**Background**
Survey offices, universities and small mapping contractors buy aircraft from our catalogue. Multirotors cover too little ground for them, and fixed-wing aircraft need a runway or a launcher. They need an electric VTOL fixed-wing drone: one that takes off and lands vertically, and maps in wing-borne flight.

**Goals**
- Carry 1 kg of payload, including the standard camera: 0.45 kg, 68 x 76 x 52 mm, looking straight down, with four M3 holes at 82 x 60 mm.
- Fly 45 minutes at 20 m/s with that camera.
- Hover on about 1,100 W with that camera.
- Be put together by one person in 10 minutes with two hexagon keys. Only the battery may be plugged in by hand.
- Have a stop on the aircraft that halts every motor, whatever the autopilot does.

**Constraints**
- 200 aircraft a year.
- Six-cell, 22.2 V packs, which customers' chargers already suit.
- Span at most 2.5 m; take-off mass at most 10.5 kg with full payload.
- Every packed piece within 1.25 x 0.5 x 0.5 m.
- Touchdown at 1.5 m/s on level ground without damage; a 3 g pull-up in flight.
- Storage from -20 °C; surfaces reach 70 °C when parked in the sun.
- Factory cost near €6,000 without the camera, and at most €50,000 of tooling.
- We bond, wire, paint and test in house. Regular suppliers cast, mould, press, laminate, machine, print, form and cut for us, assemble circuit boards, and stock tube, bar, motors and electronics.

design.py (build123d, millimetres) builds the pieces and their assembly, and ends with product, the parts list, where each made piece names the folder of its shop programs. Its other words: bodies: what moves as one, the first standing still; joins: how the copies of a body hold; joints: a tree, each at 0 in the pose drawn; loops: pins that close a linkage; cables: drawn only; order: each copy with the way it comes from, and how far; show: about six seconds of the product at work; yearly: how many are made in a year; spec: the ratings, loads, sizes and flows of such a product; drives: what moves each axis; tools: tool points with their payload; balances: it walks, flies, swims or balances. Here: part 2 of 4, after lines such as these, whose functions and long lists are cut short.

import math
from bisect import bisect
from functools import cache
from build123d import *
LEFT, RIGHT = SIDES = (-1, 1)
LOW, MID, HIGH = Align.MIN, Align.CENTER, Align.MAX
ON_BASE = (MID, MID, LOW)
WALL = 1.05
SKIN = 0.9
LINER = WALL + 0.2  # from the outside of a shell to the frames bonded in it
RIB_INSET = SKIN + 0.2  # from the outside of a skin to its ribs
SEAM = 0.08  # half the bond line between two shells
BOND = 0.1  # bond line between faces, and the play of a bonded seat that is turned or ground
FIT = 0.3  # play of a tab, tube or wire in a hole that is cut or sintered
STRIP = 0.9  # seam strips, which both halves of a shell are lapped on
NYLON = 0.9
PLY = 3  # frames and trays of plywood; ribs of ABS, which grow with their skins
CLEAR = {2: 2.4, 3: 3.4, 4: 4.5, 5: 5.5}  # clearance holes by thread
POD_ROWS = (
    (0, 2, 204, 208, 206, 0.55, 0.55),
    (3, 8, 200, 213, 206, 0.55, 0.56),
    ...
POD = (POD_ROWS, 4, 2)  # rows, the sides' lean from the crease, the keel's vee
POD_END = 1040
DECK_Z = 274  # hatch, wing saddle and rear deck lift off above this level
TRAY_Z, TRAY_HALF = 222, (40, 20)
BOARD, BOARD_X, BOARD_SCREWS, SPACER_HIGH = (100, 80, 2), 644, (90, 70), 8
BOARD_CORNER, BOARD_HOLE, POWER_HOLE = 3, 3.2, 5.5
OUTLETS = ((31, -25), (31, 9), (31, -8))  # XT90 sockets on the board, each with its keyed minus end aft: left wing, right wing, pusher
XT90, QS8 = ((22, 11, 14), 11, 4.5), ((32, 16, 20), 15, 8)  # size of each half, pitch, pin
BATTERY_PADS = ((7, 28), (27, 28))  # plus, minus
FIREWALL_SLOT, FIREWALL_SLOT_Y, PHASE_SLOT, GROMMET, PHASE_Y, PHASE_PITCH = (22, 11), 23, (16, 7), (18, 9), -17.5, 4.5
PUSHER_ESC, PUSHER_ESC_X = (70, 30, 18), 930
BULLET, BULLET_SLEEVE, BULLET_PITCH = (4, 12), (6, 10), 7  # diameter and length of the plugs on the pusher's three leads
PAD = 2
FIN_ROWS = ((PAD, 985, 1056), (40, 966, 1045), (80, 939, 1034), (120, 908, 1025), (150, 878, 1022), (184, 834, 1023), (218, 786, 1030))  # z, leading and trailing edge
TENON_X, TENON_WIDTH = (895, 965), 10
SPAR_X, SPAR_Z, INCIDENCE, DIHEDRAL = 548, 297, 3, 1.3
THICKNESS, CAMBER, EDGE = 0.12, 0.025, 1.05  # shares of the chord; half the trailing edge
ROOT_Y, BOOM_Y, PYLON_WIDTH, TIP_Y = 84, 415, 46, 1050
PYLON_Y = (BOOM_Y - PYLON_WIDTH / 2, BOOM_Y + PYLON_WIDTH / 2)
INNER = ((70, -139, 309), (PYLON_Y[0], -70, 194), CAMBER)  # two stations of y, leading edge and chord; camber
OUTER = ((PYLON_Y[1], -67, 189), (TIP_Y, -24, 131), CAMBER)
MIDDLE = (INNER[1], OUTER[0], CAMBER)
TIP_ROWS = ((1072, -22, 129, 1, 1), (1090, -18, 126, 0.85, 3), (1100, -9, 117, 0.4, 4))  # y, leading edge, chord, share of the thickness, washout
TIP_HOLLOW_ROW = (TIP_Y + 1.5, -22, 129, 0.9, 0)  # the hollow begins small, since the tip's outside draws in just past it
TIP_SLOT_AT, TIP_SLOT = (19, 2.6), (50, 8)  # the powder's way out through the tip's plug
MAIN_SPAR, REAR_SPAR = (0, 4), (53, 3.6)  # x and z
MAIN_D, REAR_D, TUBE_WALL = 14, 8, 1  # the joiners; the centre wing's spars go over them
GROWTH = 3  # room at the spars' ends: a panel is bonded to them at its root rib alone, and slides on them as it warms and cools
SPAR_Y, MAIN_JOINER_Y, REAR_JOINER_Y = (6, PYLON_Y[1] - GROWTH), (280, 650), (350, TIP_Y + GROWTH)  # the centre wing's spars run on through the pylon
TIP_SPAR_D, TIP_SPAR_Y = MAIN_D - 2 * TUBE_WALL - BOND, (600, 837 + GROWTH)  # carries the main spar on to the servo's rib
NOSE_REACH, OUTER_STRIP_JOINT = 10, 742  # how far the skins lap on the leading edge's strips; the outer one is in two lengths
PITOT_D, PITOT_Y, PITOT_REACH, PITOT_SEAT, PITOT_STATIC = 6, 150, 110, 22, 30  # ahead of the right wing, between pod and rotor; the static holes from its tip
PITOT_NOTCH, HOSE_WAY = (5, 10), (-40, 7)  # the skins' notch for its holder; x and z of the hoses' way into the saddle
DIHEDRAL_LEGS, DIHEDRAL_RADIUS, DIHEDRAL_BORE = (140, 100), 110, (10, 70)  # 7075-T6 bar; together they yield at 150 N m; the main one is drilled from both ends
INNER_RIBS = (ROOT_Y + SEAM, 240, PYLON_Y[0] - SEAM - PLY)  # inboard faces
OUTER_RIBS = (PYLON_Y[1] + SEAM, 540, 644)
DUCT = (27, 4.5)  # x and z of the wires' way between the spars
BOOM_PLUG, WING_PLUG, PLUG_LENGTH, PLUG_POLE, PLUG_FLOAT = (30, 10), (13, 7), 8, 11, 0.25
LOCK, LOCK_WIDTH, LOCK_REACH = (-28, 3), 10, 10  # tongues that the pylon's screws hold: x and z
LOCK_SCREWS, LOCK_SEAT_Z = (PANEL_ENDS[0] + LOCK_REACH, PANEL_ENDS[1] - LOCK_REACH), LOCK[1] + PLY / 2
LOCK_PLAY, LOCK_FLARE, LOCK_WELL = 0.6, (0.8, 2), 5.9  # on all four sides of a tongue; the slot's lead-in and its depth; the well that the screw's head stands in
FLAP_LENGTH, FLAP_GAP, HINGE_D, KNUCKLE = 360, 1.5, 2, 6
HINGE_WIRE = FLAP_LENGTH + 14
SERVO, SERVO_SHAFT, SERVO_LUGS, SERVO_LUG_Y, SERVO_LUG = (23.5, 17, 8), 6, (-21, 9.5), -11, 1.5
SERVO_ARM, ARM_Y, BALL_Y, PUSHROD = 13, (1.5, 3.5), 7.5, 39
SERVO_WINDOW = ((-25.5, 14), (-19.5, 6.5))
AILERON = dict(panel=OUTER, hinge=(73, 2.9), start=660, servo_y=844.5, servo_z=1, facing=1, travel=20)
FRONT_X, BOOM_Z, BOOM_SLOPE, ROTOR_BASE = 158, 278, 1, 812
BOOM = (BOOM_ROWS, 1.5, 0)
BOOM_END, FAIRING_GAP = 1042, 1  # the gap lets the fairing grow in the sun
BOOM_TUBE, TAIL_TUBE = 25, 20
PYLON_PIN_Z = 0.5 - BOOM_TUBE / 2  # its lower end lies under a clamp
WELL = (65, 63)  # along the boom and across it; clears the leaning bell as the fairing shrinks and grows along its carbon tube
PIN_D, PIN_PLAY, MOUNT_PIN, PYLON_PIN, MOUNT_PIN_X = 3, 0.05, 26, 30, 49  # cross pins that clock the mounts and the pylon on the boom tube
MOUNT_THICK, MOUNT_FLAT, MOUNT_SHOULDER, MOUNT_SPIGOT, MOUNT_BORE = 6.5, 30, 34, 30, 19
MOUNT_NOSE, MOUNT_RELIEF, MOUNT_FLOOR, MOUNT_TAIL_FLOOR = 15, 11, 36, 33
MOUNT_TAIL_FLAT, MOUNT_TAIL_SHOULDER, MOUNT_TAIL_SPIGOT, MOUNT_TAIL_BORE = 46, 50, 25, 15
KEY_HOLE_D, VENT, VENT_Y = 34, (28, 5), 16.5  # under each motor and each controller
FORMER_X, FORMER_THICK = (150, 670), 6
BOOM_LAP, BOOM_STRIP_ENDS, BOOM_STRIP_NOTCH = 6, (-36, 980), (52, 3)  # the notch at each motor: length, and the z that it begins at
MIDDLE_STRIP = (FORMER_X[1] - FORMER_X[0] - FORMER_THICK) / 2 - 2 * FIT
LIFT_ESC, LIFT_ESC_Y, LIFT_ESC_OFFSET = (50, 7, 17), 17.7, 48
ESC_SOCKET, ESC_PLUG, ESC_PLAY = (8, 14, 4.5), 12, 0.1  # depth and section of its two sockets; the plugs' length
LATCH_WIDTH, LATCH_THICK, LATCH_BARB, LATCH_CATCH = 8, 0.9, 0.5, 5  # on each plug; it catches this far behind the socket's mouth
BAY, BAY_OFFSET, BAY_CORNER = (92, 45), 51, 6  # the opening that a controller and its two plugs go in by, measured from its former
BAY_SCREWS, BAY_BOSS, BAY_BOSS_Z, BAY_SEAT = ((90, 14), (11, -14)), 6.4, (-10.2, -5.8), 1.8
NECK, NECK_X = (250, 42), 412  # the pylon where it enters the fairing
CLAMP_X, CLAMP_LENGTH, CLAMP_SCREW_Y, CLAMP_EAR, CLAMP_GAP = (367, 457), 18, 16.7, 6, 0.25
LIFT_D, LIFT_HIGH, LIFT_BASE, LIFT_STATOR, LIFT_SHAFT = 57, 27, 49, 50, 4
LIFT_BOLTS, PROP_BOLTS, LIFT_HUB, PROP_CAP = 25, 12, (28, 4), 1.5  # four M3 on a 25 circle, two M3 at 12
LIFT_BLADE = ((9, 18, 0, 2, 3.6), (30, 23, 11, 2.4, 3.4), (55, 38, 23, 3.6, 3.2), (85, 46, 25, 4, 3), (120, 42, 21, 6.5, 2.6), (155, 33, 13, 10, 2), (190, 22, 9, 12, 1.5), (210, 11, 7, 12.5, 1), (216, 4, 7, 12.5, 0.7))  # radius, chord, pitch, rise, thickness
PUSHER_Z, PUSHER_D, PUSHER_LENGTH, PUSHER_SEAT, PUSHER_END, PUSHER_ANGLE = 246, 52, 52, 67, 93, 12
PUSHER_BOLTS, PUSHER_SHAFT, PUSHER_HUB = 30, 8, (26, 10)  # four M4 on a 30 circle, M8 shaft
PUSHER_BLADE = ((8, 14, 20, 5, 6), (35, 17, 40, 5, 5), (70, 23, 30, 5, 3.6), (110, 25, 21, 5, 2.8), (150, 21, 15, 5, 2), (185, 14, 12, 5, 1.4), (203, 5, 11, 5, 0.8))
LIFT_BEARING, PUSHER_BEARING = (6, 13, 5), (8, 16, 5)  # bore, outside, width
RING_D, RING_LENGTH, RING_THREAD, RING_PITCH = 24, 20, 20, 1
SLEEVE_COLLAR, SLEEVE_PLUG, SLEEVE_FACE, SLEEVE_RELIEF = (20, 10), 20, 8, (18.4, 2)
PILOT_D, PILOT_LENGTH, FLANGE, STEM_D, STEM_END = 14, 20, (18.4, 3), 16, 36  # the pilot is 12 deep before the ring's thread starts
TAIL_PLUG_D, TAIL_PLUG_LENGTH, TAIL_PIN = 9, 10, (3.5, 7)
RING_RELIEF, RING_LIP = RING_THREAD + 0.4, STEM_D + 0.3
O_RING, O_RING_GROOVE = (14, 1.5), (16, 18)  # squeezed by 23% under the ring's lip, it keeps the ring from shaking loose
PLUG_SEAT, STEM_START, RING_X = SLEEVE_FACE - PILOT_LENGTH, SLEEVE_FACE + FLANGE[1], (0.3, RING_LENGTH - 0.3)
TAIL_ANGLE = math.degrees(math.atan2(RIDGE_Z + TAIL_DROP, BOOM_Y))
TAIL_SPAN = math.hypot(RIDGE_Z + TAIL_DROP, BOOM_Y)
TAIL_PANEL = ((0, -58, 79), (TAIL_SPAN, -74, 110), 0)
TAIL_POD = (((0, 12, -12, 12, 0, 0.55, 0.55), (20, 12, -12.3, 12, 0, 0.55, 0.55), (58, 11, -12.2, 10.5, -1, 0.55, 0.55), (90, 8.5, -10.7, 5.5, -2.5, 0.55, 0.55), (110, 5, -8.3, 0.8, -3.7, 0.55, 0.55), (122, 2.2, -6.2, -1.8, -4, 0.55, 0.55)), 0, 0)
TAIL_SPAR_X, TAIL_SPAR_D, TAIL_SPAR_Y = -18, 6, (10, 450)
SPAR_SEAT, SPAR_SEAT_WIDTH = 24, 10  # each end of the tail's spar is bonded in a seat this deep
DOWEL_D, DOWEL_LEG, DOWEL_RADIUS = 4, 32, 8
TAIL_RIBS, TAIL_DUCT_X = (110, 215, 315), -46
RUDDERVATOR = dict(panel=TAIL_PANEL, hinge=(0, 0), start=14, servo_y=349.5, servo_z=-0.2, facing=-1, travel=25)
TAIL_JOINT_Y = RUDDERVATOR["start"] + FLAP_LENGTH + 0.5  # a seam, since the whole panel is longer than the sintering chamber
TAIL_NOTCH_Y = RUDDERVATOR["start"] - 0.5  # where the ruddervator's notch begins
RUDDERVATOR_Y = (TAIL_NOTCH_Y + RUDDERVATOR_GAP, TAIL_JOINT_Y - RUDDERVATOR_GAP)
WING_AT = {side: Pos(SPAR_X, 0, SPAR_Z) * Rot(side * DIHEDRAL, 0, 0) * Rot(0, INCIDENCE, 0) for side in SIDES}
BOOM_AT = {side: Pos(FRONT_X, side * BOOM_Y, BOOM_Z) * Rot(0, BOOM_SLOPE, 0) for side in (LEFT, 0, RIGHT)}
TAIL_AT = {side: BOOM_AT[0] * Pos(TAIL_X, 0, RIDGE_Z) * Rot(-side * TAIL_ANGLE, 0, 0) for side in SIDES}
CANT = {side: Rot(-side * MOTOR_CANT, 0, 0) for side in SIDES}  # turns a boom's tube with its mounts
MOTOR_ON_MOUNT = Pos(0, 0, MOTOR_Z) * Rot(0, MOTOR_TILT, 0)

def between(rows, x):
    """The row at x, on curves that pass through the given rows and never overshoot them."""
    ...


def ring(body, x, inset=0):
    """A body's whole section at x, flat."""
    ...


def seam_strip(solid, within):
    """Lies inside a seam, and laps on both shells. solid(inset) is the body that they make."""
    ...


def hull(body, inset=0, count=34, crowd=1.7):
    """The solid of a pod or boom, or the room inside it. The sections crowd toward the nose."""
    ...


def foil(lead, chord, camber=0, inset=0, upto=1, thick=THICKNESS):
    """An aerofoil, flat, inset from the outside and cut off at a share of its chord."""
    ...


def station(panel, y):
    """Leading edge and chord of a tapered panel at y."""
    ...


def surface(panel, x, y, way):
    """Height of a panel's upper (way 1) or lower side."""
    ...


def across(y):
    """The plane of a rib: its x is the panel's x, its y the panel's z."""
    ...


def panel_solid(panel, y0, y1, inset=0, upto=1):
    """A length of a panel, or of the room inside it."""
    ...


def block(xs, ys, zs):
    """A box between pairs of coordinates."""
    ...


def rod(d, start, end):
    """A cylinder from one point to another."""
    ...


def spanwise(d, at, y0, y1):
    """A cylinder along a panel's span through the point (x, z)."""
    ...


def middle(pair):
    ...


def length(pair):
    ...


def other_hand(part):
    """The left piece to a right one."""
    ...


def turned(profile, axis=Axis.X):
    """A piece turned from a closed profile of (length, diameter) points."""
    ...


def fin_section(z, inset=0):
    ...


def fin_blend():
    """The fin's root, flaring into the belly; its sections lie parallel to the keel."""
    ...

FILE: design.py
def make_ventral_fin():
    """The rear foot: hollow, seated on the belly, with a tenon that goes up into the rear tray."""
    levels = [PAD + (FIN_ROWS[-1][0] - PAD) * k / 9 for k in range(10)]
    keel = [(x, between(POD_ROWS, x)[2] - 2) for x in (760, 848, 948, POD_END)]
    with BuildPart() as room:
        add(Solid.make_loft([Plane.XY.offset(z) * fin_section(z, 1.1) for z in (PAD + 8, *levels[1:])]))
        with BuildSketch(Plane.XZ):
            Polygon(*keel, (POD_END, DECK_Z), (keel[0][0], DECK_Z), align=None)
        extrude(amount=20, both=True, mode=Mode.SUBTRACT)
    with BuildPart() as fin:
        add(Solid.make_loft([Plane.XY.offset(z) * fin_section(z) for z in levels]))
        add(fin_blend())
        add(Pos(0, 0, -BOND) * hull(POD), mode=Mode.SUBTRACT)
        with BuildSketch(Plane.XY.offset(TRAY_Z + PLY)):
            with Locations((middle(TENON_X), 0)):
                RectangleRounded(length(TENON_X), TENON_WIDTH, 2.8)
        extrude(amount=-40)
        add(room.part, mode=Mode.SUBTRACT)
        add(block((TENON_X[0] + 4, TENON_X[1] - 4), (-3, 3), (TRAY_Z - 40, DECK_Z)), mode=Mode.SUBTRACT)
    return fin.part


def make_fin_pad():
    with BuildPart() as pad:
        with BuildSketch():
            add(Face(fin_section(PAD)))
        extrude(amount=PAD)
    return pad.part


# ---------------------------------------------------------------- wing


def flap_span(flap):
    return flap["start"], flap["start"] + FLAP_LENGTH


def servo_place(flap, side=RIGHT):
    """The end of a servo's case, on its output axis, in the panel's frame."""
    return Pos(flap["hinge"][0] - PUSHROD, side * flap["servo_y"], flap["servo_z"])


def servo_window(flap, margin=0):
    """The x and y limits of the opening that a servo goes in by."""
    (x0, x1), (y0, y1), at = *SERVO_WINDOW, servo_place(flap).position
    return (at.X + x0 - margin, at.X + x1 + margin), tuple(sorted(at.Y + flap["facing"] * y for y in (y0 - margin, y1 + margin)))


def servo_screws(flap):
    at = servo_place(flap).position
    return [(at.X + x, at.Y + flap["facing"] * SERVO_LUG_Y) for x in SERVO_LUGS]


def skin_openings(way):
    """Seen from above: the aileron's notch, and in the lower skin the servo's window."""
    span = flap_span(AILERON)
    with BuildSketch() as openings:
        with Locations((AILERON["hinge"][0] - 1, middle(span))):
            RectangleRounded(70, FLAP_LENGTH + 2 * FLAP_GAP, 2, align=(LOW, MID))
        if way < 0:
            xs, ys = servo_window(AILERON, 2 * BOND)
            with Locations((middle(xs), middle(ys))):
                RectangleRounded(length(xs), length(ys), 2.2)
    return openings.sketch


@cache
def skin(panel, way):
    """The upper (way 1) or lower skin of the right inner or outer panel; the two meet in the chord's plane."""
    y0, y1 = (ROOT_Y + SEAM, PYLON_Y[0] - SEAM) if panel is INNER else (PYLON_Y[1] + SEAM, TIP_Y - SEAM)
    with BuildPart() as shell:
        add(panel_solid(panel, y0, y1))
        add(panel_solid(panel, y0 - 1, y1 + 1, SKIN, 0.993), mode=Mode.SUBTRACT)
        split(bisect_by=Plane.XY.offset(way * SEAM), keep=Keep.TOP if way > 0 else Keep.BOTTOM)
        if panel is OUTER:
            extrude(skin_openings(way), amount=30, both=True, mode=Mode.SUBTRACT)
    return shell.part


def pitot_opening(play=2 * BOND):
    """Seen from above: the notch in the leading edge that the pitot tube's holder fills."""
    with BuildSketch() as opening:
        with Locations((station(INNER, PITOT_Y)[0], PITOT_Y)):
            RectangleRounded(2 * (PITOT_NOTCH[0] + play), PITOT_NOTCH[1] + 2 * play, 2)
    return opening.sketch


def notched_skin(way):
    with BuildPart() as shell:
        add(skin(INNER, way))
        extrude(pitot_opening(), amount=30, both=True, mode=Mode.SUBTRACT)
    return shell.part


def make_inner_top_skin_right():
    return notched_skin(1)


def make_inner_top_skin_left():
    return other_hand(skin(INNER, 1))


def make_inner_bottom_skin_right():
    return notched_skin(-1)


def make_inner_bottom_skin_left():
    return other_hand(skin(INNER, -1))


def make_outer_top_skin_right():
    return skin(OUTER, 1)


def make_outer_top_skin_left():
    return other_hand(skin(OUTER, 1))


def make_outer_bottom_skin_right():
    return skin(OUTER, -1)


def make_outer_bottom_skin_left():
    return other_hand(skin(OUTER, -1))


def nose_room(panel, y, back=0):
    """The inside of the leading edge's strip, flat, or the nose of a rib that stands back from it."""
    lead, chord = station(panel, y)
    return foil(lead + 0.9 + back, chord, CAMBER, RIB_INSET + 0.7 + back / 4, (NOSE_REACH + 4) / chord)


@cache
def edge_strip(panel, y0, y1):
    """Lines the leading edge: it sits on the ribs' noses, and both skins lap on it.."""
    with BuildPart() as strip:
        add(Solid.make_loft([across(y) * foil(*station(panel, y), CAMBER, RIB_INSET, NOSE_REACH / station(panel, y)[1]) for y in (y0, y1)], ruled=True))
        add(Solid.make_loft([across(y) * nose_room(panel, y) for y in (y0 - 1, y1 + 1)], ruled=True), mode=Mode.SUBTRACT)
    return strip.part


def inner_strip():
    return edge_strip(INNER, INNER_RIBS[0] + PLY + FIT, INNER_RIBS[2] - FIT)


def make_inner_edge_strip_left():
    return other_hand(inner_strip())


def make_inner_edge_strip_right():
    """It also has the pitot tube's holder, which is flush with the skins."""
    lead = station(INNER, PITOT_Y)[0]
    with BuildPart() as holder:
        extrude(pitot_opening(0), amount=30, both=True)
        add(panel_solid(INNER, PITOT_Y - 10, PITOT_Y + 10), mode=Mode.INTERSECT)
        add(rod(PITOT_D + 2.4, (lead + PITOT_NOTCH[0] - 0.5, PITOT_Y, 0), (lead + PITOT_SEAT, PITOT_Y, 0)))
    with BuildPart() as strip:
        add([inner_strip(), holder.part])
        add(rod(PITOT_D + FIT, (lead - 5, PITOT_Y, 0), (lead + PITOT_SEAT, PITOT_Y, 0)), mode=Mode.SUBTRACT)
    return strip.part


def make_middle_edge_strip_right():
    return edge_strip(OUTER, OUTER_RIBS[0] + PLY + FIT, OUTER_STRIP_JOINT - SEAM)


def make_middle_edge_strip_left():
    return other_hand(make_middle_edge_strip_right())


def make_outer_edge_strip_right():
    return edge_strip(OUTER, OUTER_STRIP_JOINT + SEAM, TIP_Y - 8)


def make_outer_edge_strip_left():
    return other_hand(make_outer_edge_strip_right())


def rib_outline(panel, y, upto, stepped):
    """Inside the skins; a stepped nose takes the leading edge's strip."""
    with BuildSketch() as outline:
        add(Face(foil(*station(panel, y), CAMBER, RIB_INSET, upto)))
        if stepped:
            with Locations((station(panel, y)[0] + NOSE_REACH + 1, 0)):
                Rectangle(40, 40, align=(HIGH, MID), mode=Mode.SUBTRACT)
            add(Face(nose_room(panel, y, 2 * BOND)))
    return outline.sketch


def rib(panel, y, plug=None, slots=(), play=FIT):
    """A rib about its middle plane. An end rib takes a plug and a lock tongue."""
    grow = 2 * TUBE_WALL if panel is INNER else 0
    with BuildPart() as plate:
        with BuildSketch(Plane.XZ):
            add(rib_outline(panel, y + PLY, 0.88, stepped=y not in (INNER_RIBS[0], INNER_RIBS[2], OUTER_RIBS[0])))
            for at, d in ((MAIN_SPAR, MAIN_D), (REAR_SPAR, REAR_D)):
                with Locations(at):
                    Circle((d + grow + play) / 2, mode=Mode.SUBTRACT)
            with Locations(DUCT):
                if plug:
                    RectangleRounded(plug[0] + FIT, plug[1] + FIT, 2, mode=Mode.SUBTRACT)
                else:
                    SlotOverall(26, 11, mode=Mode.SUBTRACT)
            if plug:
                with Locations(LOCK):
                    Rectangle(LOCK_WIDTH + FIT, PLY + FIT, mode=Mode.SUBTRACT)
            for x, z, long, high in slots:
                with Locations((x, z)):
                    SlotOverall(long, high, mode=Mode.SUBTRACT)
        extrude(amount=PLY / 2, both=True)
    return plate.part


def make_inner_root_rib():
    return rib(INNER, INNER_RIBS[0], slots=((-92, 3.5, 44, 16), (-40, 6.5, 46, 23), (86, 5.5, 42, 10)))


def make_inner_middle_rib():
    return rib(INNER, INNER_RIBS[1], slots=((-48, 4, 64, 16), (80, 4.7, 30, 7)))


def make_inner_end_rib():
    """Reamed to slide on the spars as the pylon does, so that it hands the boom's twist on to the skins."""
    return rib(INNER, INNER_RIBS[2], BOOM_PLUG, play=0)


def make_outer_root_rib():
    return rib(OUTER, OUTER_RIBS[0], WING_PLUG)


def make_outer_middle_rib():
    return rib(OUTER, OUTER_RIBS[1], slots=((-27, 2.6, 30, 10),))


def make_outer_aileron_rib():
    return rib(OUTER, OUTER_RIBS[2], slots=((-23, 2.3, 22, 9),))


def make_lock_tongue():
    """Its head lies behind an end rib."""
    with BuildPart() as tongue:
        with BuildSketch():
            with Locations((0, -PLY)):
                Rectangle(LOCK_WIDTH + 8, 4, align=(MID, HIGH))
                Rectangle(LOCK_WIDTH, PLY + LOCK_REACH, align=(MID, LOW))
            with Locations((0, LOCK_REACH)):
                Circle(LOCK_WIDTH / 2)
                Circle(3 / 2, mode=Mode.SUBTRACT)
        extrude(amount=PLY / 2, both=True)
    return tongue.part


def vee(d, leg, radius, angle):
    """A rod bent once, at the origin; both legs rise by the angle."""
    with BuildPart() as bent:
        with BuildLine(Plane.YZ) as path:
            run, rise = leg * math.cos(math.radians(angle)), leg * math.sin(math.radians(angle))
            FilletPolyline((-run, rise), (0, 0), (run, rise), radius=radius)
        with BuildSketch(Plane((0, -run, rise), z_dir=(0, run, -rise))):
            Circle(d / 2)
        sweep(path=path.wire())
    return bent.part


def joiner_end(side):
    """On an end face of the main joiner, z outward."""
    return Rot(side * DIHEDRAL, 0, 0) * Pos(0, side * DIHEDRAL_LEGS[0], 0) * Rot(-side * 90, 0, 0)


def make_main_dihedral_joiner():
    """Solid where it crosses the pod, hollow where the spars have taken up their share.."""
    d, deep = DIHEDRAL_BORE
    drill = turned([(0, 0), (0, d), (-deep, d), (-deep - 0.3 * d, 0)], Axis.Z)
    with BuildPart() as joiner:
        add(vee(MAIN_D, DIHEDRAL_LEGS[0], DIHEDRAL_RADIUS, DIHEDRAL))
        add([joiner_end(side) * drill for side in SIDES], mode=Mode.SUBTRACT)
    return joiner.part


def make_rear_dihedral_joiner():
    return vee(REAR_D, DIHEDRAL_LEGS[1], DIHEDRAL_RADIUS, DIHEDRAL)


@cache
def make_wing_tip_right():
    """Hollow; it curls up toward the trailing edge and plugs into the skins."""
    rows = ((TIP_Y, *station(OUTER, TIP_Y), 1, 0), *TIP_ROWS)

    def section(row, inset=0):
        y, lead, chord, share, washout = row
        twist = Pos(lead + 20, 0) * Rot(0, 0, washout) * Pos(-lead - 20, 0)
        return across(y) * (twist * foil(lead, chord, CAMBER * share, inset, 0.9 if inset else 1, THICKNESS * share))

    with BuildPart() as tip:
        add(Solid.make_loft([section(row) for row in rows]))
        extrude(Face(across(TIP_Y) * foil(*station(OUTER, TIP_Y), CAMBER, RIB_INSET + BOND, 0.88)), amount=7, dir=(0, -1, 0))
        add(Solid.make_loft([section(row, 1.4) for row in (TIP_HOLLOW_ROW, *rows[1:3])]), mode=Mode.SUBTRACT)
        add(spanwise(REAR_D + FIT, REAR_SPAR, TIP_Y - 8, REAR_JOINER_Y[1] + GROWTH), mode=Mode.SUBTRACT)
        with BuildSketch(across(TIP_Y - 8)):
            with Locations(TIP_SLOT_AT):
                SlotOverall(*TIP_SLOT)
        extrude(amount=-11, mode=Mode.SUBTRACT)
    return tip.part


def make_wing_tip_left():
    return other_hand(make_wing_tip_right())


# ---------------------------------------------------------------- control surfaces


def nose_radius(flap, y):
    x, z = flap["hinge"]
    return min(way * (surface(flap["panel"], x - 1, y, way) - z) for way in (1, -1)) - 1.6


def flap_section(flap, y, inset=0):
    """A round nose about the hinge line, then the panel's own aerofoil."""
    (x, z), panel, r = flap["hinge"], flap["panel"], nose_radius(flap, y) - inset
    xs = (x + 2 + inset / 2, sum(station(panel, y)) - 4 * inset)
    edges, tails = [Edge.make_three_point_arc((x, z - r), (x - r, z), (x, z + r))], []
    for way in (1, -1):
        a, m, b = (Vector(at, surface(panel, at, y, way) - way * inset) for at in (xs[0], middle(xs), xs[1]))
        edges += [Edge.make_line((x, z + way * r), a), Edge.make_bezier(a, m * 2 - (a + b) / 2, b)]
        tails.append(b)
    return across(y) * Wire([*edges, Edge.make_line(*tails)])


def cove(flap, y0, y1):
    """The room that a surface's nose turns in."""
    x, z = flap["hinge"]
    return Solid.make_cone(nose_radius(flap, y0) + 0.5, nose_radius(flap, y1) + 0.5, y1 - y0, Plane((x, y0, z), z_dir=(0, 1, 0)))


def horn_y(flap):
    return tuple(sorted(flap["servo_y"] + flap["facing"] * y for y in ARM_Y))


def control_surface(flap, span, bays):
    """Hollow between solid ends, with the horn on its underside and a slot for the middle knuckle."""
    (x, z), ball_z = flap["hinge"], flap["servo_z"] - SERVO_ARM
    under = lambda at: (at, surface(flap["panel"], at, horn_y(flap)[0], -1) + 1)
    with BuildPart() as part:
        add(Solid.make_loft([flap_section(flap, y) for y in span], ruled=True))
        room = Solid.make_loft([flap_section(flap, y, NYLON) for y in span], ruled=True)
        add([room & block((x - 10, x + 60), bay, (-20, 20)) for bay in bays], mode=Mode.SUBTRACT)
        with BuildSketch(across(horn_y(flap)[0])):
            Polygon(under(x + 3), (x - 2, ball_z + 2.2), (x + 1.6, ball_z - 2.5), under(x + 19), align=None)
            with Locations((x, ball_z)):
                Circle(3)
                Circle(1.1, mode=Mode.SUBTRACT)
        extrude(amount=-length(ARM_Y))
        add(block((x - 8, x + 3.2), (middle(span) - KNUCKLE / 2 - 0.3, middle(span) + KNUCKLE / 2 + 0.3), (z - 9, z + 9)), mode=Mode.SUBTRACT)
        add(spanwise(HINGE_D + FIT, (x, z), span[0] - 1, span[1] + 1), mode=Mode.SUBTRACT)
        for ends in ((span[0] - 1, bays[0][0] + 1), (bays[1][1] - 1, span[1] + 1)):  # the powder's way out
            add(spanwise(4, (x + 4.5, z), *ends), mode=Mode.SUBTRACT)
    return part.part


def knuckle(flap):
    """The middle bearing of a hinge, standing out of the cove."""
    (x, z), y = flap["hinge"], middle(flap_span(flap))
    with BuildPart() as lug:
        with BuildSketch(across(y)):
            SlotCenterToCenter(4.6, 4.8)
        extrude(amount=KNUCKLE / 2, both=True)
    return Pos(x - 2.3, 0, z) * lug.part


@cache
def make_aileron_right():
    y0, y1 = flap_span(AILERON)
    return control_surface(AILERON, (y0, y1), ((y0 + 4, middle((y0, y1)) - 5), (horn_y(AILERON)[1] + 1, y1 - 4)))


def make_aileron_left():
    return other_hand(make_aileron_right())


@cache
def make_aileron_spar_right():
    """Closes the wing round the aileron's notch and carries the hinge wire in three knuckles."""
    (x, z), (y0, y1), end = AILERON["hinge"], flap_span(AILERON), 0.5 + KNUCKLE + 1.5
    with BuildPart() as spar:
        add(panel_solid(OUTER, y0 - end, y1 + end, RIB_INSET, 0.93))
        split(bisect_by=Plane.YZ.offset(x - 7.5))
        add(block((x - 3, x + 60), (y0 - 0.5, y1 + 0.5), (-20, 20)), mode=Mode.SUBTRACT)
        add(cove(AILERON, y0 - 0.5, y1 + 0.5), mode=Mode.SUBTRACT)
        add(knuckle(AILERON))
        add(spanwise(HINGE_D + FIT, (x, z), y0 - end - 1, y1 + end + 1), mode=Mode.SUBTRACT)
    return spar.part


def make_aileron_spar_left():
    return other_hand(make_aileron_spar_right())


def make_hinge_wire():
    with BuildPart() as wire:
        Cylinder(HINGE_D / 2, HINGE_WIRE)
    return wire.part


def insert_holes(flap):
    """For the M2 inserts that a servo's lugs are screwed to."""
    z = flap["servo_z"] + SERVO_LUG / 2
    return [rod(3, (x, y, z - 1), (x, y, z + 3.3)) for x, y in servo_screws(flap)]


def make_servo_rib():
    """A sintered rib about its middle plane, with the aileron servo's pocket in its underside."""
    at, y, half = servo_place(AILERON).position, servo_screws(AILERON)[0][1], 3.5
    with BuildPart() as plate:
        with BuildSketch(Plane.XZ):
            add(rib_outline(OUTER, y + half, 0.675, stepped=True))
            with Locations(MAIN_SPAR):
                Circle((TIP_SPAR_D + FIT) / 2, mode=Mode.SUBTRACT)
            with Locations(REAR_SPAR):
                Circle((REAR_D + FIT) / 2, mode=Mode.SUBTRACT)
            with Locations((-17, 2)):
                SlotOverall(16, 8, mode=Mode.SUBTRACT)
            with Locations((middle(servo_window(AILERON)[0]) - 0.35, at.Z + SERVO_LUG / 2)):
                Rectangle(length(SERVO_WINDOW[0]) + 0.3, 20, align=(MID, HIGH), mode=Mode.SUBTRACT)
            with Locations((middle(servo_window(AILERON)[0]), -3)):
                Rectangle(length(SERVO_WINDOW[0]) + 0.6, 20, align=(MID, HIGH), mode=Mode.SUBTRACT)
            with Locations((at.X + SERVO_SHAFT - SERVO[0] / 2, at.Z)):
                Rectangle(SERVO[0] + 0.5, SERVO[2] + 0.5, mode=Mode.SUBTRACT)
        extrude(amount=half, both=True)
        add([Pos(0, -y, 0) * hole for hole in insert_holes(AILERON)], mode=Mode.SUBTRACT)
    return plate.part


def servo_cover(flap):
    """Flush with the underside; its two bosses clamp the servo's lugs, and the arm swings in its slot."""
    (xs, ys), at, panel = servo_window(flap), servo_place(flap).position, flap["panel"]
    lug_z = at.Z - SERVO_LUG / 2
    with BuildPart() as room:
        add(panel_solid(panel, ys[0] - 2, ys[1] + 2, 1, 0.9))
        add([rod(6.4, (x, y, -20), (x, y, lug_z)) for x, y in servo_screws(flap)], mode=Mode.SUBTRACT)
    with BuildPart() as lid:
        with BuildSketch(Plane.XY.offset(lug_z)):
            with Locations((middle(xs), middle(ys))):
                RectangleRounded(length(xs), length(ys), 2)
        extrude(amount=-20)
        add(panel_solid(panel, ys[0] - 1, ys[1] + 1), mode=Mode.INTERSECT)
        add(room.part, mode=Mode.SUBTRACT)
        for x, y in servo_screws(flap):
            add([rod(CLEAR[2], (x, y, -20), (x, y, at.Z)), rod(4.4, (x, y, -20), (x, y, lug_z - 2))], mode=Mode.SUBTRACT)
        with BuildSketch():
            with Locations((at.X, middle(horn_y(flap)))):
                SlotOverall(14, 3.4)
        extrude(amount=-20, mode=Mode.SUBTRACT)
    return lid.part


def make_wing_servo_cover_right():
    return servo_cover(AILERON)


def make_wing_servo_cover_left():
    return other_hand(servo_cover(AILERON))

# ---------------------------------------------------------------- booms


def fairing_openings(way):
    """Seen from above. Top: the motors' wells and the pylon's slot. Bottom: key holes and the controllers' bays."""
    with BuildSketch() as openings:
        if way > 0:
            with Locations((0.4, 0), (ROTOR_BASE + 0.4, 0)):
                SlotOverall(*WELL)
            with Locations((NECK_X, 0)):
                SlotOverall(NECK[0] + 4 * BOND, NECK[1] + 4 * BOND)
        else:
            with Locations((0, 0), (ROTOR_BASE, 0)):
                Circle(KEY_HOLE_D / 2)
            with Locations(*[(x + end * BAY_OFFSET, 0) for x, end in zip(FORMER_X, (-1, 1))]):
                RectangleRounded(*BAY, BAY_CORNER)
    return openings.sketch


def boom_hull(inset=0):
    return hull(BOOM, inset, 44, 1.5)


@cache
def fairing(way):
    with BuildPart() as shell:
        add(boom_hull())
        add(block((-100, BOOM_END - FAIRING_GAP), (-50, 50), (way * SEAM, way * 50)), mode=Mode.INTERSECT)
        add(boom_hull(WALL), mode=Mode.SUBTRACT)
        extrude(fairing_openings(way), amount=30, both=True, mode=Mode.SUBTRACT)
    return shell.part


def make_boom_top_fairing():
    return fairing(1)


def make_boom_bottom_fairing():
    return fairing(-1)


@cache
def boom_strip(xs, motor_x):
    """Backs the fairings' right seam from a former on past its motor, where it is cut low.."""
    long, low = BOOM_STRIP_NOTCH
    with BuildPart() as strip:
        add(seam_strip(boom_hull, block(xs, (0, 50), (-BOOM_LAP, BOOM_LAP))))
        add(block((motor_x - long / 2, motor_x + long / 2), (0, 50), (low, 20)), mode=Mode.SUBTRACT)
    return strip.part


def make_front_boom_strip_right():
    return boom_strip((BOOM_STRIP_ENDS[0], FORMER_X[0] - FORMER_THICK / 2 - FIT), 0)


def make_front_boom_strip_left():
    return other_hand(make_front_boom_strip_right())


def make_rear_boom_strip_right():
    return boom_strip((FORMER_X[1] + FORMER_THICK / 2 + FIT, BOOM_STRIP_ENDS[1]), ROTOR_BASE)


def make_rear_boom_strip_left():
    return other_hand(make_rear_boom_strip_right())


@cache
def make_middle_boom_strip():
    """Straight."""
    with BuildPart() as strip:
        with BuildSketch(Plane.YZ):
            add(Face(ring(BOOM, FORMER_X[0], LINER)))
            add(Face(ring(BOOM, FORMER_X[0], LINER + STRIP)), mode=Mode.SUBTRACT)
            Rectangle(50, 2 * BOOM_LAP, align=(LOW, MID), mode=Mode.INTERSECT)
        extrude(amount=MIDDLE_STRIP / 2, both=True)
    return strip.part


def former(x, way):
    """Holds the fairings on the tube."""
    shelf_y, (low, high) = LIFT_ESC_Y - LIFT_ESC[1] / 2, BAY_BOSS_Z
    with BuildPart() as ring_part:
        with BuildSketch(Plane.YZ):
            add(Face(ring(BOOM, x, LINER)))
            with GridLocations(2 * LIFT_ESC_Y, 0, 2, 1):
                RectangleRounded(ESC_SOCKET[2] + 2, ESC_SOCKET[1] + 2, 2, mode=Mode.SUBTRACT)  # the leads pass with their plug on
            with Locations((LIFT_ESC_Y + ESC_SOCKET[2] / 2, 0)):
                RectangleRounded(5, LATCH_WIDTH + 1, 1, mode=Mode.SUBTRACT)  # and its latch
        extrude(amount=FORMER_THICK / 2, both=True)
        for side, (offset, y) in zip((RIGHT, LEFT), BAY_SCREWS):
            add([block((0, way * offset), (side * (shelf_y - 6), side * shelf_y), (low, 7)), rod(BAY_BOSS, (way * offset, y, low), (way * offset, y, high))])
            add(rod(3, (way * offset, y, low), (way * offset, y, high + 0.5)), mode=Mode.SUBTRACT)  # M2 insert
        add(rod(BOOM_TUBE + FIT, (-BAY[0] - BAY_BOSS, 0, 0), (BAY[0] + BAY_BOSS, 0, 0)), mode=Mode.SUBTRACT)
    return ring_part.part


def make_front_former():
    return former(FORMER_X[0], -1)


def make_rear_former():
    return former(FORMER_X[1], 1)


def controller_cover(x, way):
    """Flush with the boom's underside and vented."""
    screws, low = [(x + way * offset, y) for offset, y in BAY_SCREWS], BAY_BOSS_Z[0]
    with BuildPart() as room:
        add(boom_hull(LINER))
        add([rod(BAY_BOSS, (*at, -30), (*at, low)) for at in screws], mode=Mode.SUBTRACT)
    with BuildPart() as lid:
        with BuildSketch():
            with Locations((x + way * BAY_OFFSET, 0)):
                RectangleRounded(BAY[0] - 2 * FIT, BAY[1] - 2 * FIT, BAY_CORNER)
                with GridLocations(0, 2 * VENT_Y, 1, 2):
                    SlotOverall(*VENT, mode=Mode.SUBTRACT)
        extrude(amount=-30)
        add(boom_hull(), mode=Mode.INTERSECT)
        add(room.part, mode=Mode.SUBTRACT)
        for at in screws:
            add([rod(CLEAR[2], (*at, -30), (*at, 0)), rod(4.4, (*at, -30), (*at, low - BAY_SEAT))], mode=Mode.SUBTRACT)
    return lid.part


def make_front_controller_cover():
    return controller_cover(FORMER_X[0], -1)


def make_rear_controller_cover():
    return controller_cover(FORMER_X[1], 1)


def spigot(tube, shoulder, long):
    """The turned outline of a mount's end that is bonded in a tube: (x, diameter) from its tip to its shoulder."""
    d = tube - 2 * TUBE_WALL - BOND
    return [(shoulder + long, d - 1.2), (shoulder + long - 0.6, d), (shoulder, d), (shoulder, BOOM_TUBE)]


def bored(outline, d, floor):
    """The same from the middle of its bore's floor."""
    return [(floor, 0), (floor, d), (outline[0][0], d), *outline]


def backward(profile):
    return [(-x, d) for x, d in profile]


def boom_spigot():
    return spigot(BOOM_TUBE, MOUNT_SHOULDER, MOUNT_SPIGOT)


def tail_spigot():
    return spigot(TAIL_TUBE, MOUNT_TAIL_SHOULDER, MOUNT_TAIL_SPIGOT)


def pin_hole(x, top=BOOM_TUBE):
    """Across the boom tube from below."""
    return rod(PIN_D + PIN_PLAY, (x, 0, -BOOM_TUBE), (x, 0, top))


def mount(profile, flat_to, pin_x):
    """Turned from bar, then milled to a blade that leans with the motor: four M3 on a 25 circle. A cross pin clocks it in the tube.."""
    with BuildPart() as piece:
        add(turned(profile))
        add(pin_hole(pin_x), mode=Mode.SUBTRACT)
        add(MOTOR_ON_MOUNT * block((-MOUNT_FLAT, MOUNT_FLAT), (-20, 20), (0, 20)), mode=Mode.SUBTRACT)
        add(MOTOR_ON_MOUNT * block((-MOUNT_FLAT, flat_to), (-20, 20), (-20, -MOUNT_THICK)), mode=Mode.SUBTRACT)
        with Locations(MOTOR_ON_MOUNT):
            Hole(MOUNT_RELIEF / 2)
            with PolarLocations(LIFT_BOLTS / 2, 4, 45):
                Hole(CLEAR[3] / 2)
    return piece.part


def make_front_motor_mount():
    return mount([*bored(boom_spigot(), MOUNT_BORE, MOUNT_FLOOR), (-MOUNT_NOSE, BOOM_TUBE), (-MOUNT_NOSE, 0)], MOUNT_FLAT, MOUNT_PIN_X)


def make_rear_motor_mount():
    """Also joins the boom tube to the tail tube; the tail servo's lead enters its bore from below."""
    return mount([*backward(bored(boom_spigot(), MOUNT_BORE, MOUNT_FLOOR)), *reversed(bored(tail_spigot(), MOUNT_TAIL_BORE, MOUNT_TAIL_FLOOR))], MOUNT_TAIL_FLAT, -MOUNT_PIN_X)


def lock_slot():
    """Through the pylon, in the wing's frame: play all round the tongues, a flared mouth at each end, and a well for each screw's head.."""
    (y0, y1), (flare, deep) = PYLON_Y, LOCK_FLARE
    with BuildPart() as slot:
        for y, play in ((y0 - deep, LOCK_PLAY + 2 * flare), (y0 + deep, LOCK_PLAY), (y1 - deep, LOCK_PLAY), (y1 + deep, LOCK_PLAY + 2 * flare)):
            with BuildSketch(across(y)):
                with Locations(LOCK):
                    Rectangle(LOCK_WIDTH + 2 * play, PLY + 2 * play)
        loft(ruled=True)
        with BuildSketch(Plane.XY.offset(LOCK[1] - PLY - 1)):
            with Locations(*[(LOCK[0], y) for y in LOCK_SCREWS]):
                SlotCenterToCenter(2 * LOCK_PLAY, LOCK_WELL)
        extrude(amount=30)
    return slot.part


@cache
def make_pylon_right():
    """A slice of the wing whose two reamed bores slide on the centre wing's spars, with a neck down to the boom tube. In the boom's frame."""
    wing, (y0, y1) = BOOM_AT[RIGHT].inverse() * WING_AT[RIGHT], PYLON_Y
    lead, chord = station(MIDDLE, BOOM_Y)
    skirt, shoulder, wall, pin_top = 9.5, 17, 1.2, PYLON_PIN_Z + PYLON_PIN
    spars = ((MAIN_SPAR, MAIN_D + 2 * TUBE_WALL), (REAR_SPAR, REAR_D + 2 * TUBE_WALL))

    def neck(inset, upto, below):
        with BuildSketch() as foot:
            SlotOverall(NECK[0] - 2 * inset, NECK[1] - 2 * inset)
        with BuildSketch() as head:
            SlotOverall(upto * chord - 4 - 2 * inset, NECK[1] - 2 * inset)
        top = wing * Pos(lead + 2 + upto * chord / 2, BOOM_Y, 0)
        return Solid.make_loft([Pos(NECK_X, 0, below) * foot.wire(), Pos(NECK_X, 0, shoulder) * foot.wire(), top * head.wire()], ruled=True)

    with BuildPart() as room:
        add(wing * panel_solid(MIDDLE, y0 + 1.5, y1 - 1.5, wall, 0.9))
        add(neck(wall + 0.8, 0.92, skirt - 1))
        for at, d in spars:
            add(wing * spanwise(d + 3.6, at, y0, y1), mode=Mode.SUBTRACT)
        add(wing * block((LOCK[0] - 7.5, LOCK[0] + 7.5), PYLON_Y, (LOCK[1] - 3.8, 30)), mode=Mode.SUBTRACT)
        for (wide, high), ys in ((BOOM_PLUG, (y0, y0 + 5)), (WING_PLUG, (y1 - 5, y1))):
            add(wing * block((DUCT[0] - wide / 2 - 1.5, DUCT[0] + wide / 2 + 1.5), ys, (DUCT[1] - high / 2 - 1.5, DUCT[1] + high / 2 + 1.5)), mode=Mode.SUBTRACT)
    with BuildPart() as pylon:
        add(wing * panel_solid(MIDDLE, y0, y1))
        add(neck(0, 0.96, skirt))
        add(room.part, mode=Mode.SUBTRACT)
        with Locations(*[(x, 0, 0) for x in CLAMP_X]):
            Box(CLAMP_LENGTH, NECK[1] - 1, 14, align=ON_BASE)
        add(CANT[RIGHT] * rod(8, (CLAMP_X[0], 0, 10), (CLAMP_X[0], 0, pin_top + 0.5)))  # the boss of the pin that clocks the tube
        add([rod(4, (x, side * CLAMP_SCREW_Y, 0), (x, side * CLAMP_SCREW_Y, 7)) for x in CLAMP_X for side in SIDES], mode=Mode.SUBTRACT)  # M3 inserts
        add(rod(BOOM_TUBE + FIT, (0, 0, 0), (ROTOR_BASE, 0, 0)), mode=Mode.SUBTRACT)
        add(CANT[RIGHT] * pin_hole(CLAMP_X[0], pin_top + 2), mode=Mode.SUBTRACT)
        for at, d in spars:
            add(wing * spanwise(d, at, y0 - 1, y1 + 1), mode=Mode.SUBTRACT)
        add(wing * lock_slot(), mode=Mode.SUBTRACT)
        for size, y in ((BOOM_PLUG, y0), (WING_PLUG, y1)):
            with BuildSketch(Plane(wing * across(y).location)):
                with Locations(DUCT):
                    RectangleRounded(size[0] + FIT, size[1] + FIT, 2)
            extrude(amount=PLUG_LENGTH + 0.5, both=True, mode=Mode.SUBTRACT)
    return pylon.part


def make_pylon_left():
    return other_hand(make_pylon_right())


def make_boom_clamp():
    """Squeezes the boom tube into a cradle of the pylon."""
    with BuildPart() as cap:
        with BuildSketch(Plane.YZ):
            Circle(BOOM_TUBE / 2 + 2.8)
            Rectangle(NECK[1] - 1, 2 * CLAMP_EAR)
            Circle(BOOM_TUBE / 2, mode=Mode.SUBTRACT)
            with Locations((0, -CLAMP_GAP)):
                Rectangle(60, 30, align=(MID, LOW), mode=Mode.SUBTRACT)
        extrude(amount=CLAMP_LENGTH / 2, both=True)
        for y in (-CLAMP_SCREW_Y, CLAMP_SCREW_Y):
            add([rod(CLEAR[3], (0, y, -20), (0, y, 0)), rod(6, (0, y, -20), (0, y, -CLAMP_EAR))], mode=Mode.SUBTRACT)
    return cap.part


# ---------------------------------------------------------------- tail


def sleeve_profile():
    """Outside and bore, each from the threaded end."""
    (collar, long), (neck, relief), plug = SLEEVE_COLLAR, SLEEVE_RELIEF, TAIL_TUBE - 2 * TUBE_WALL - BOND
    end, bore = -long - SLEEVE_PLUG, TAIL_PLUG_D + BOND
    outside = [(SLEEVE_FACE, RING_THREAD - 1.4), (SLEEVE_FACE - 0.7, RING_THREAD), (relief, RING_THREAD), (relief, neck), (0, neck), (0, collar), (-long, collar), (-long, plug), (end + 0.5, plug), (end, plug - 1)]
    return outside, [(SLEEVE_FACE, PILOT_D + 1), (SLEEVE_FACE - 0.5, PILOT_D), (PLUG_SEAT - 0.5, PILOT_D), (PLUG_SEAT - 0.5, bore), (end, bore)]


def make_tail_sleeve():
    """Bonded in the tail tube; M20 x 1 for the ring, and a bore for the stem's pilot."""
    outside, inside = sleeve_profile()
    return turned([*outside, *reversed(inside)])


def stem_profile():
    """The outside, from the pilot's tip."""
    pilot, stem = PILOT_D - 0.06, STEM_D - BOND
    return [(PLUG_SEAT, pilot - 1), (PLUG_SEAT + 0.5, pilot), (SLEEVE_FACE, pilot), (SLEEVE_FACE, FLANGE[0]), (STEM_START, FLANGE[0]), (STEM_START, stem), (STEM_END - 0.5, stem), (STEM_END, stem - 1)]


def make_tail_stem():
    """Bonded in the tail's pod; the ring draws its flange against the sleeve. The groove takes an O-ring 14 x 1.5."""
    outside, (x0, x1), stem = stem_profile(), O_RING_GROOVE, STEM_D - BOND
    return turned([*outside[:-2], (x0, stem), (x0, O_RING[0]), (x1, O_RING[0]), (x1, stem), *outside[-2:], (STEM_END, TAIL_PLUG_D + BOND), (PLUG_SEAT, TAIL_PLUG_D + BOND)])


def ring_profile():
    """Outside and bore, each from the threaded end."""
    x0, x1 = RING_X
    outside = [(x0, RING_D - 1), (x0 + 0.5, RING_D), (x1 - 0.5, RING_D), (x1, RING_D - 1)]
    return outside, [(x0, RING_THREAD), (SLEEVE_FACE, RING_THREAD), (SLEEVE_FACE, RING_RELIEF), (STEM_START, RING_RELIEF), (STEM_START, RING_LIP + 0.6), (STEM_START + 0.8, RING_LIP), (x1, RING_LIP)]


def make_tail_ring():
    """The dark collar: M20 x 1 inside, captive behind the stem's flange. It has a fine knurl."""
    outside, inside = ring_profile()
    return turned([*outside, *reversed(inside)])


def tail_bores():
    """For the hinge wire, the spar and the servo's lead."""
    wire = spanwise(HINGE_D + FIT, RUDDERVATOR["hinge"], -6, flap_span(RUDDERVATOR)[1] + 8)
    return [wire, spanwise(TAIL_SPAR_D + FIT, (TAIL_SPAR_X, 0), -6, TAIL_SPAR_Y[1] + 0.5), spanwise(7, (TAIL_DUCT_X, 0), TAIL_JOINT_Y - 4, TAIL_SPAN - 2)]


def spar_seat(ys):
    """What is left solid round an end of the tail's spar."""
    return block((TAIL_SPAR_X - SPAR_SEAT_WIDTH / 2, TAIL_SPAR_X + SPAR_SEAT_WIDTH / 2), ys, (-10, 10))


@cache
def make_tail_panel_right():
    """Half of the inverted V: hollow, with a seat and ribs round the spar, the servo's posts and two of the hinge's knuckles."""
    flap, (y0, y1) = RUDDERVATOR, flap_span(RUDDERVATOR)
    (xs, ys), lug_z = servo_window(flap, 2 * BOND), flap["servo_z"] + SERVO_LUG / 2
    with BuildPart() as room:
        add(panel_solid(TAIL_PANEL, y0, TAIL_JOINT_Y - 2, NYLON, 0.9))
        split(bisect_by=Plane.YZ.offset(-5.2), keep=Keep.BOTTOM)
        add(spar_seat((0, TAIL_SPAR_Y[0] + SPAR_SEAT)), mode=Mode.SUBTRACT)
        for y in TAIL_RIBS:  # open ahead of the spar
            add(block((TAIL_SPAR_X - 14, 0), (y - 1, y + 1), (-10, 10)), mode=Mode.SUBTRACT)
        add([rod(6.4, (x, y, lug_z), (x, y, 10)) for x, y in servo_screws(flap)], mode=Mode.SUBTRACT)
    with BuildPart() as panel:
        add(panel_solid(TAIL_PANEL, -6, TAIL_JOINT_Y - BOND))
        split(bisect_by=Plane(TAIL_AT[RIGHT].inverse() * Plane.XZ.offset(-BOND / 2).location), keep=Keep.BOTTOM)  # the mitre at the ridge
        add(room.part, mode=Mode.SUBTRACT)
        add(block((-1, 60), (TAIL_NOTCH_Y, y1 + 1), (-20, 20)), mode=Mode.SUBTRACT)
        add(cove(flap, TAIL_NOTCH_Y, y1 + 1), mode=Mode.SUBTRACT)
        add(knuckle(flap))
        add(tail_bores(), mode=Mode.SUBTRACT)
        with BuildSketch():
            with Locations((middle(xs), middle(ys))):
                RectangleRounded(length(xs), length(ys), 2.2)
        extrude(amount=-20, mode=Mode.SUBTRACT)
        add(insert_holes(flap), mode=Mode.SUBTRACT)
    return panel.part


def make_tail_panel_left():
    return other_hand(make_tail_panel_right())


@cache
def make_tail_root_right():
    """The foot of a tail panel, with the pod that continues the boom and holds the coupling's stem."""
    pod, seat = TAIL_AT[RIGHT].inverse() * BOOM_AT[RIGHT] * Pos(BOOM_END + RING_LENGTH, 0, 0), STEM_END - RING_LENGTH + 0.5
    with BuildPart() as room:
        add(panel_solid(TAIL_PANEL, TAIL_JOINT_Y + 2, TAIL_SPAN - 15, NYLON, 0.9))
        add(block((-5, 60), (TAIL_JOINT_Y, TAIL_JOINT_Y + 10), (-10, 10)), mode=Mode.SUBTRACT)  # the hinge's end bearing
        add(spar_seat((TAIL_SPAR_Y[1] - SPAR_SEAT, TAIL_SPAN)), mode=Mode.SUBTRACT)
    with BuildPart() as root:
        add(panel_solid(TAIL_PANEL, TAIL_JOINT_Y, TAIL_SPAN))
        add(pod * hull(TAIL_POD, 0, 8, 1))
        add(room.part, mode=Mode.SUBTRACT)
        add(pod * turned([(0, 0), (0, STEM_D - BOND + FIT), (seat, STEM_D - BOND + FIT), (seat, 15), (60, 15), (80, 7), (80, 0)]), mode=Mode.SUBTRACT)
        add(tail_bores(), mode=Mode.SUBTRACT)
    return root.part


def make_tail_root_left():
    return other_hand(make_tail_root_right())


@cache
def make_ruddervator_right():
    y0, y1 = RUDDERVATOR_Y
    return control_surface(RUDDERVATOR, (y0, y1), ((y0 + 4, middle((y0, y1)) - 5), (middle((y0, y1)) + 5, horn_y(RUDDERVATOR)[0] - 1)))


def make_ruddervator_left():
    return other_hand(make_ruddervator_right())


def make_tail_servo_cover_right():
    return servo_cover(RUDDERVATOR)


def make_tail_servo_cover_left():
    return other_hand(servo_cover(RUDDERVATOR))


def make_ridge_dowel():
    """Joins the spars of the two tail panels."""
    return vee(DOWEL_D, DOWEL_LEG, DOWEL_RADIUS, TAIL_ANGLE)


# ---------------------------------------------------------------- distribution board


def outlet_pads(outlet):
    """Plus, then minus, which lies under the socket's keyed end."""
    return [(outlet[0] + way * XT90[1] / 2, outlet[1]) for way in (-1, 1)]


def make_distribution_board():
    with BuildPart() as board:
        with BuildSketch():
            RectangleRounded(*BOARD[:2], BOARD_CORNER)
            with GridLocations(*BOARD_SCREWS, 2, 2):
                Circle(BOARD_HOLE / 2, mode=Mode.SUBTRACT)
            with Locations(*BATTERY_PADS, *[pad for outlet in OUTLETS for pad in outlet_pads(outlet)]):
                Circle(POWER_HOLE / 2, mode=Mode.SUBTRACT)
        extrude(amount=BOARD[2])
    return board.part


# ---------------------------------------------------------------- bought: drives


def make_lift_motor_base():
    with BuildPart() as base:
        with BuildSketch():
            Circle(LIFT_BASE / 2)
            with PolarLocations(LIFT_BASE / 2, 4):
                Circle(8, mode=Mode.SUBTRACT)  # open between the four arms
        extrude(amount=4)
        Cylinder(10, LIFT_HIGH - 5.5, align=ON_BASE)  # the bearing tube that carries the stator
        with PolarLocations(LIFT_BOLTS / 2, 4, 45):
            Cylinder(3 / 2, 4, align=ON_BASE, mode=Mode.SUBTRACT)
        Hole(LIFT_BEARING[1] / 2)
    return base.part


def windings(d, bore, z0, z1):
    """Twelve coils on a laminated stack."""
    with BuildPart() as stator:
        with Locations((0, 0, middle((z0, z1)))):
            Cylinder(d / 2, z1 - z0 - 6)
            Cylinder(d / 2 - 1.5, z1 - z0)
            Cylinder(bore / 2, z1 - z0, mode=Mode.SUBTRACT)
            with PolarLocations(d * 0.42, 12):
                Box(d * 0.3, 2, z1 - z0, mode=Mode.SUBTRACT)
    return stator.part


@cache
def make_lift_motor_windings():
    return windings(LIFT_STATOR, 20, 5.5, LIFT_HIGH - 3.5)  # a stack of 12


@cache
def make_lift_motor_bell():
    top, bore = LIFT_HIGH - 1, LIFT_STATOR + 0.6
    with BuildPart() as bell:
        add(turned([(0.5, 0), (0.5, LIFT_BEARING[0] - 0.04), (top - 4, LIFT_BEARING[0] - 0.04), (top - 4, 18), (top - 1.5, 18), (top - 1.5, bore), (4.5, bore), (4.5, LIFT_D), (top - 0.6, LIFT_D), (top, LIFT_D - 1.2), (top, 18), (LIFT_HIGH, 18), (LIFT_HIGH, LIFT_SHAFT), (LIFT_HIGH + 3.5, LIFT_SHAFT), (LIFT_HIGH + 3.9, LIFT_SHAFT - 0.8), (LIFT_HIGH + 3.9, 0)], Axis.Z))
        with BuildSketch(Plane.XY.offset(top)):
            with PolarLocations(17.3, 6, 30):
                RectangleRounded(14, 11, 2)  # air windows between six spokes
        extrude(amount=-1.5, mode=Mode.SUBTRACT)
        with Locations((0, 0, top - 4)), PolarLocations(LIFT_D / 2, 12):
            Box(9, 8, 2.4, mode=Mode.SUBTRACT)  # vents round the rim
        with Locations((0, 0, LIFT_HIGH)), GridLocations(PROP_BOLTS, 0, 2, 1):
            Hole(3 / 2, 5)
    return bell.part


def make_bearing(bore, outside, width):
    with BuildPart() as bearing:
        Cylinder(outside / 2, width, align=ON_BASE)
        Hole(bore / 2)
    return bearing.part


def propeller(rows, hub, bore, bolts=0):
    """Two blades along x that turn anticlockwise about z and pull toward +z."""
    sections = [Plane.YZ.offset(r) * (Pos(0, rise) * Rot(0, 0, pitch) * Wire.make_ellipse(chord / 2, thick / 2)) for r, chord, pitch, rise, thick in rows]
    with BuildPart() as prop:
        Cylinder(hub[0] / 2, hub[1], align=ON_BASE)
        with PolarLocations(0, 2):
            add(Solid.make_loft(sections))
        Hole(bore / 2)
        if bolts:
            with GridLocations(bolts, 0, 2, 1):
                Hole(3.2 / 2)
    return prop.part


@cache
def make_lift_propeller_ccw():
    return propeller(LIFT_BLADE, LIFT_HUB, LIFT_SHAFT + 0.05, PROP_BOLTS)


@cache
def make_lift_propeller_cw():
    return other_hand(make_lift_propeller_ccw())


def make_propeller_cap():
    with BuildPart() as cap:
        Cylinder(10, PROP_CAP, align=ON_BASE)
        with GridLocations(PROP_BOLTS, 0, 2, 1):
            Hole(CLEAR[3] / 2)
        Hole(LIFT_SHAFT / 2 + 0.25)
    return cap.part


def make_pusher_motor_base():
    with BuildPart() as base:
        Cylinder(PUSHER_D / 2 - 1, 6, align=ON_BASE)
        with PolarLocations(PUSHER_D / 2 - 1, 3, angular_range=270):
            Hole(8)  # air windows
        with BuildSketch():
            with Locations((0, PHASE_Y)):
                SlotOverall(*PHASE_SLOT)  # the leads' window
        extrude(amount=6, mode=Mode.SUBTRACT)
        Cylinder(10, PUSHER_LENGTH - 7, align=ON_BASE)
        with PolarLocations(PUSHER_BOLTS / 2, 4, 45):
            Cylinder(4 / 2, 6, align=ON_BASE, mode=Mode.SUBTRACT)
        Hole(PUSHER_BEARING[1] / 2)
    return base.part


def make_pusher_motor_windings():
    return windings(PUSHER_D - 9, 20, 8, PUSHER_LENGTH - 7)


def make_pusher_motor_bell():
    end, bore, shaft = PUSHER_LENGTH, PUSHER_D - 8.4, PUSHER_BEARING[0] - 0.04
    with BuildPart() as bell:
        add(turned([(0.5, 0), (0.5, shaft), (end - 4, shaft), (end - 4, bore), (6.5, bore), (6.5, PUSHER_D), (end - 1, PUSHER_D), (end, PUSHER_D - 2), (end, 20), (PUSHER_SEAT, 20), (PUSHER_SEAT, PUSHER_SHAFT), (PUSHER_END - 1, PUSHER_SHAFT), (PUSHER_END, PUSHER_SHAFT - 2), (PUSHER_END, 0)], Axis.Z))
        with Locations((0, 0, end)), PolarLocations(16, 6):
            Hole(4.5, 4)
    return bell.part


def make_pusher_propeller():
    """It pushes toward -z as it turns anticlockwise about z, the way that tightens its nut."""
    return other_hand(propeller(PUSHER_BLADE, PUSHER_HUB, PUSHER_SHAFT + 0.1))


def keyed_body(xs, key, play=0):
    """Of a lift controller's plug, or of the socket that takes it: along x, one upper corner (on the side key) cut off."""
    wide, high = (size - play for size in ESC_SOCKET[1:])
    with BuildPart() as body:
        add(block(xs, (-wide / 2, wide / 2), (-high / 2, high / 2)))
        chamfer(body.edges().filter_by(Axis.X).group_by(Axis.Z)[-1].sort_by(Axis.Y)[-(key > 0)], 1.5)
    return body.part


def latched_plug(key):
    """Its origin is at the socket's mouth, and it goes in toward -x. The latch lies over the controller's case, and its barb drops into a window there."""
    nose, back, case_top = -ESC_SOCKET[0], ESC_PLUG - ESC_SOCKET[0], LIFT_ESC[1] / 2
    under, top, root, barb = case_top + 0.2, case_top + 0.2 + LATCH_THICK, back - 1.5, case_top - LATCH_BARB
    with BuildPart() as plug:
        add(keyed_body((nose, back), key, ESC_PLAY))
        chamfer(plug.edges().group_by(Axis.X)[0], 0.4)
        with BuildSketch(Plane.XZ):
            Polygon((back, 0), (back, top), (nose, top), (nose, under), (-LATCH_CATCH - 0.8, barb), (-LATCH_CATCH, barb), (-LATCH_CATCH, under), (root, under), (root, 0), align=None)
        extrude(amount=LATCH_WIDTH / 2, both=True)
    return plug.part


def finned(size, fins):
    """A speed controller standing on z = 0, its heat sink on top."""
    long, wide, high = size
    with BuildPart() as unit:
        Box(long, wide, high, align=ON_BASE)
        fillet(unit.edges().filter_by(Axis.Z), 1)
        with Locations((0, 0, high)), GridLocations(0, wide / (fins + 1), 1, fins):
            Box(long - 20, wide / (fins + 1) / 2, high * 0.6, mode=Mode.SUBTRACT)
    return unit.part


def esc_mouth(end):
    """On a lift controller, x outward: its input (end 1) or its phases."""
    return Rot(0, 0, 90 - 90 * end) * Pos(LIFT_ESC[0] / 2, 0, LIFT_ESC[1] / 2)


def make_lift_controller():
    """Its two sockets are keyed on opposite sides, so neither takes the other's plug."""
    window = block((-ESC_SOCKET[0], ESC_PLAY - LATCH_CATCH), (-LATCH_WIDTH / 2 - 0.2, LATCH_WIDTH / 2 + 0.2), (0, LIFT_ESC[1]))
    with BuildPart() as unit:
        add(finned((LIFT_ESC[0], LIFT_ESC[2], LIFT_ESC[1]), 4))
        for end in (-1, 1):
            add([esc_mouth(end) * keyed_body((-ESC_SOCKET[0], 0), end), esc_mouth(end) * window], mode=Mode.SUBTRACT)
    return unit.part


def bullet_mouths():
    """On the pusher's controller, x outward."""
    return [Pos(PUSHER_ESC[0] / 2, pole * BULLET_PITCH, PUSHER_ESC[2] / 2) for pole in (-1, 0, 1)]


def make_pusher_controller():
    """Its supply and throttle leads are soldered in; the phases end in three bullet sockets."""
    with BuildPart() as unit:
        add(finned(PUSHER_ESC, 7))
        add([at * rod(BULLET[0], (0, 0, 0), (-BULLET[1] - 0.5, 0, 0)) for at in bullet_mouths()], mode=Mode.SUBTRACT)
    return unit.part


def make_bullet():
    """The sprung pin lies toward -x, the sleeved solder cup toward +x."""
    (d, deep), (sleeve, long) = BULLET, BULLET_SLEEVE
    return turned([(-deep, 0), (-deep, d - 1.6), (0.8 - deep, d), (0, d), (0, sleeve), (long, sleeve), (long, 0)])


def make_servo_case():
    """Lies flat; the output looks along +y, and the lugs lie in its middle plane."""
    long, deep, thick = SERVO
    with BuildPart() as case:
        add(block((SERVO_SHAFT - long, SERVO_SHAFT), (-deep, 0), (-thick / 2, thick / 2)))
        fillet(case.edges().filter_by(Axis.Y), 1)
        with BuildSketch():
            with Locations((middle(SERVO_LUGS), SERVO_LUG_Y)):
                SlotCenterToCenter(length(SERVO_LUGS), 5.4)
            with Locations(*[(x, SERVO_LUG_Y) for x in SERVO_LUGS]):
                Circle(1.1, mode=Mode.SUBTRACT)
        extrude(amount=SERVO_LUG / 2, both=True)
        add(rod(4.06, (0, -5, 0), (0, 0, 0)), mode=Mode.SUBTRACT)
    return case.part


def make_servo_output():
    """The splined output with its arm, which hangs along -z."""
    with BuildPart() as output:
        add([rod(4, (0, -4.95, 0), (0, ARM_Y[1] + 0.8, 0)), rod(6, (0, 0.1, 0), (0, ARM_Y[1], 0))])
        with BuildSketch(across(ARM_Y[0])):
            with Locations((0, -SERVO_ARM / 2)):
                SlotCenterToCenter(SERVO_ARM, 5, rotation=90)
            with Locations((0, -SERVO_ARM)):
                Circle(1.1, mode=Mode.SUBTRACT)
        extrude(amount=-length(ARM_Y))
    return output.part


def make_link_ball():
    """The ball is at the origin; its M2 stud points to -z."""
    seat = BALL_Y - ARM_Y[1]
    with BuildPart() as ball:
        Sphere(2.4)
        add(turned([(0, 0), (0, 2.2), (1.2 - seat, 2.2), (1.2 - seat, 4.5), (-seat, 4.5), (-seat, 2), (-seat - 4.5, 2), (-seat - 4.5, 0)], Axis.Z))
    return ball.part
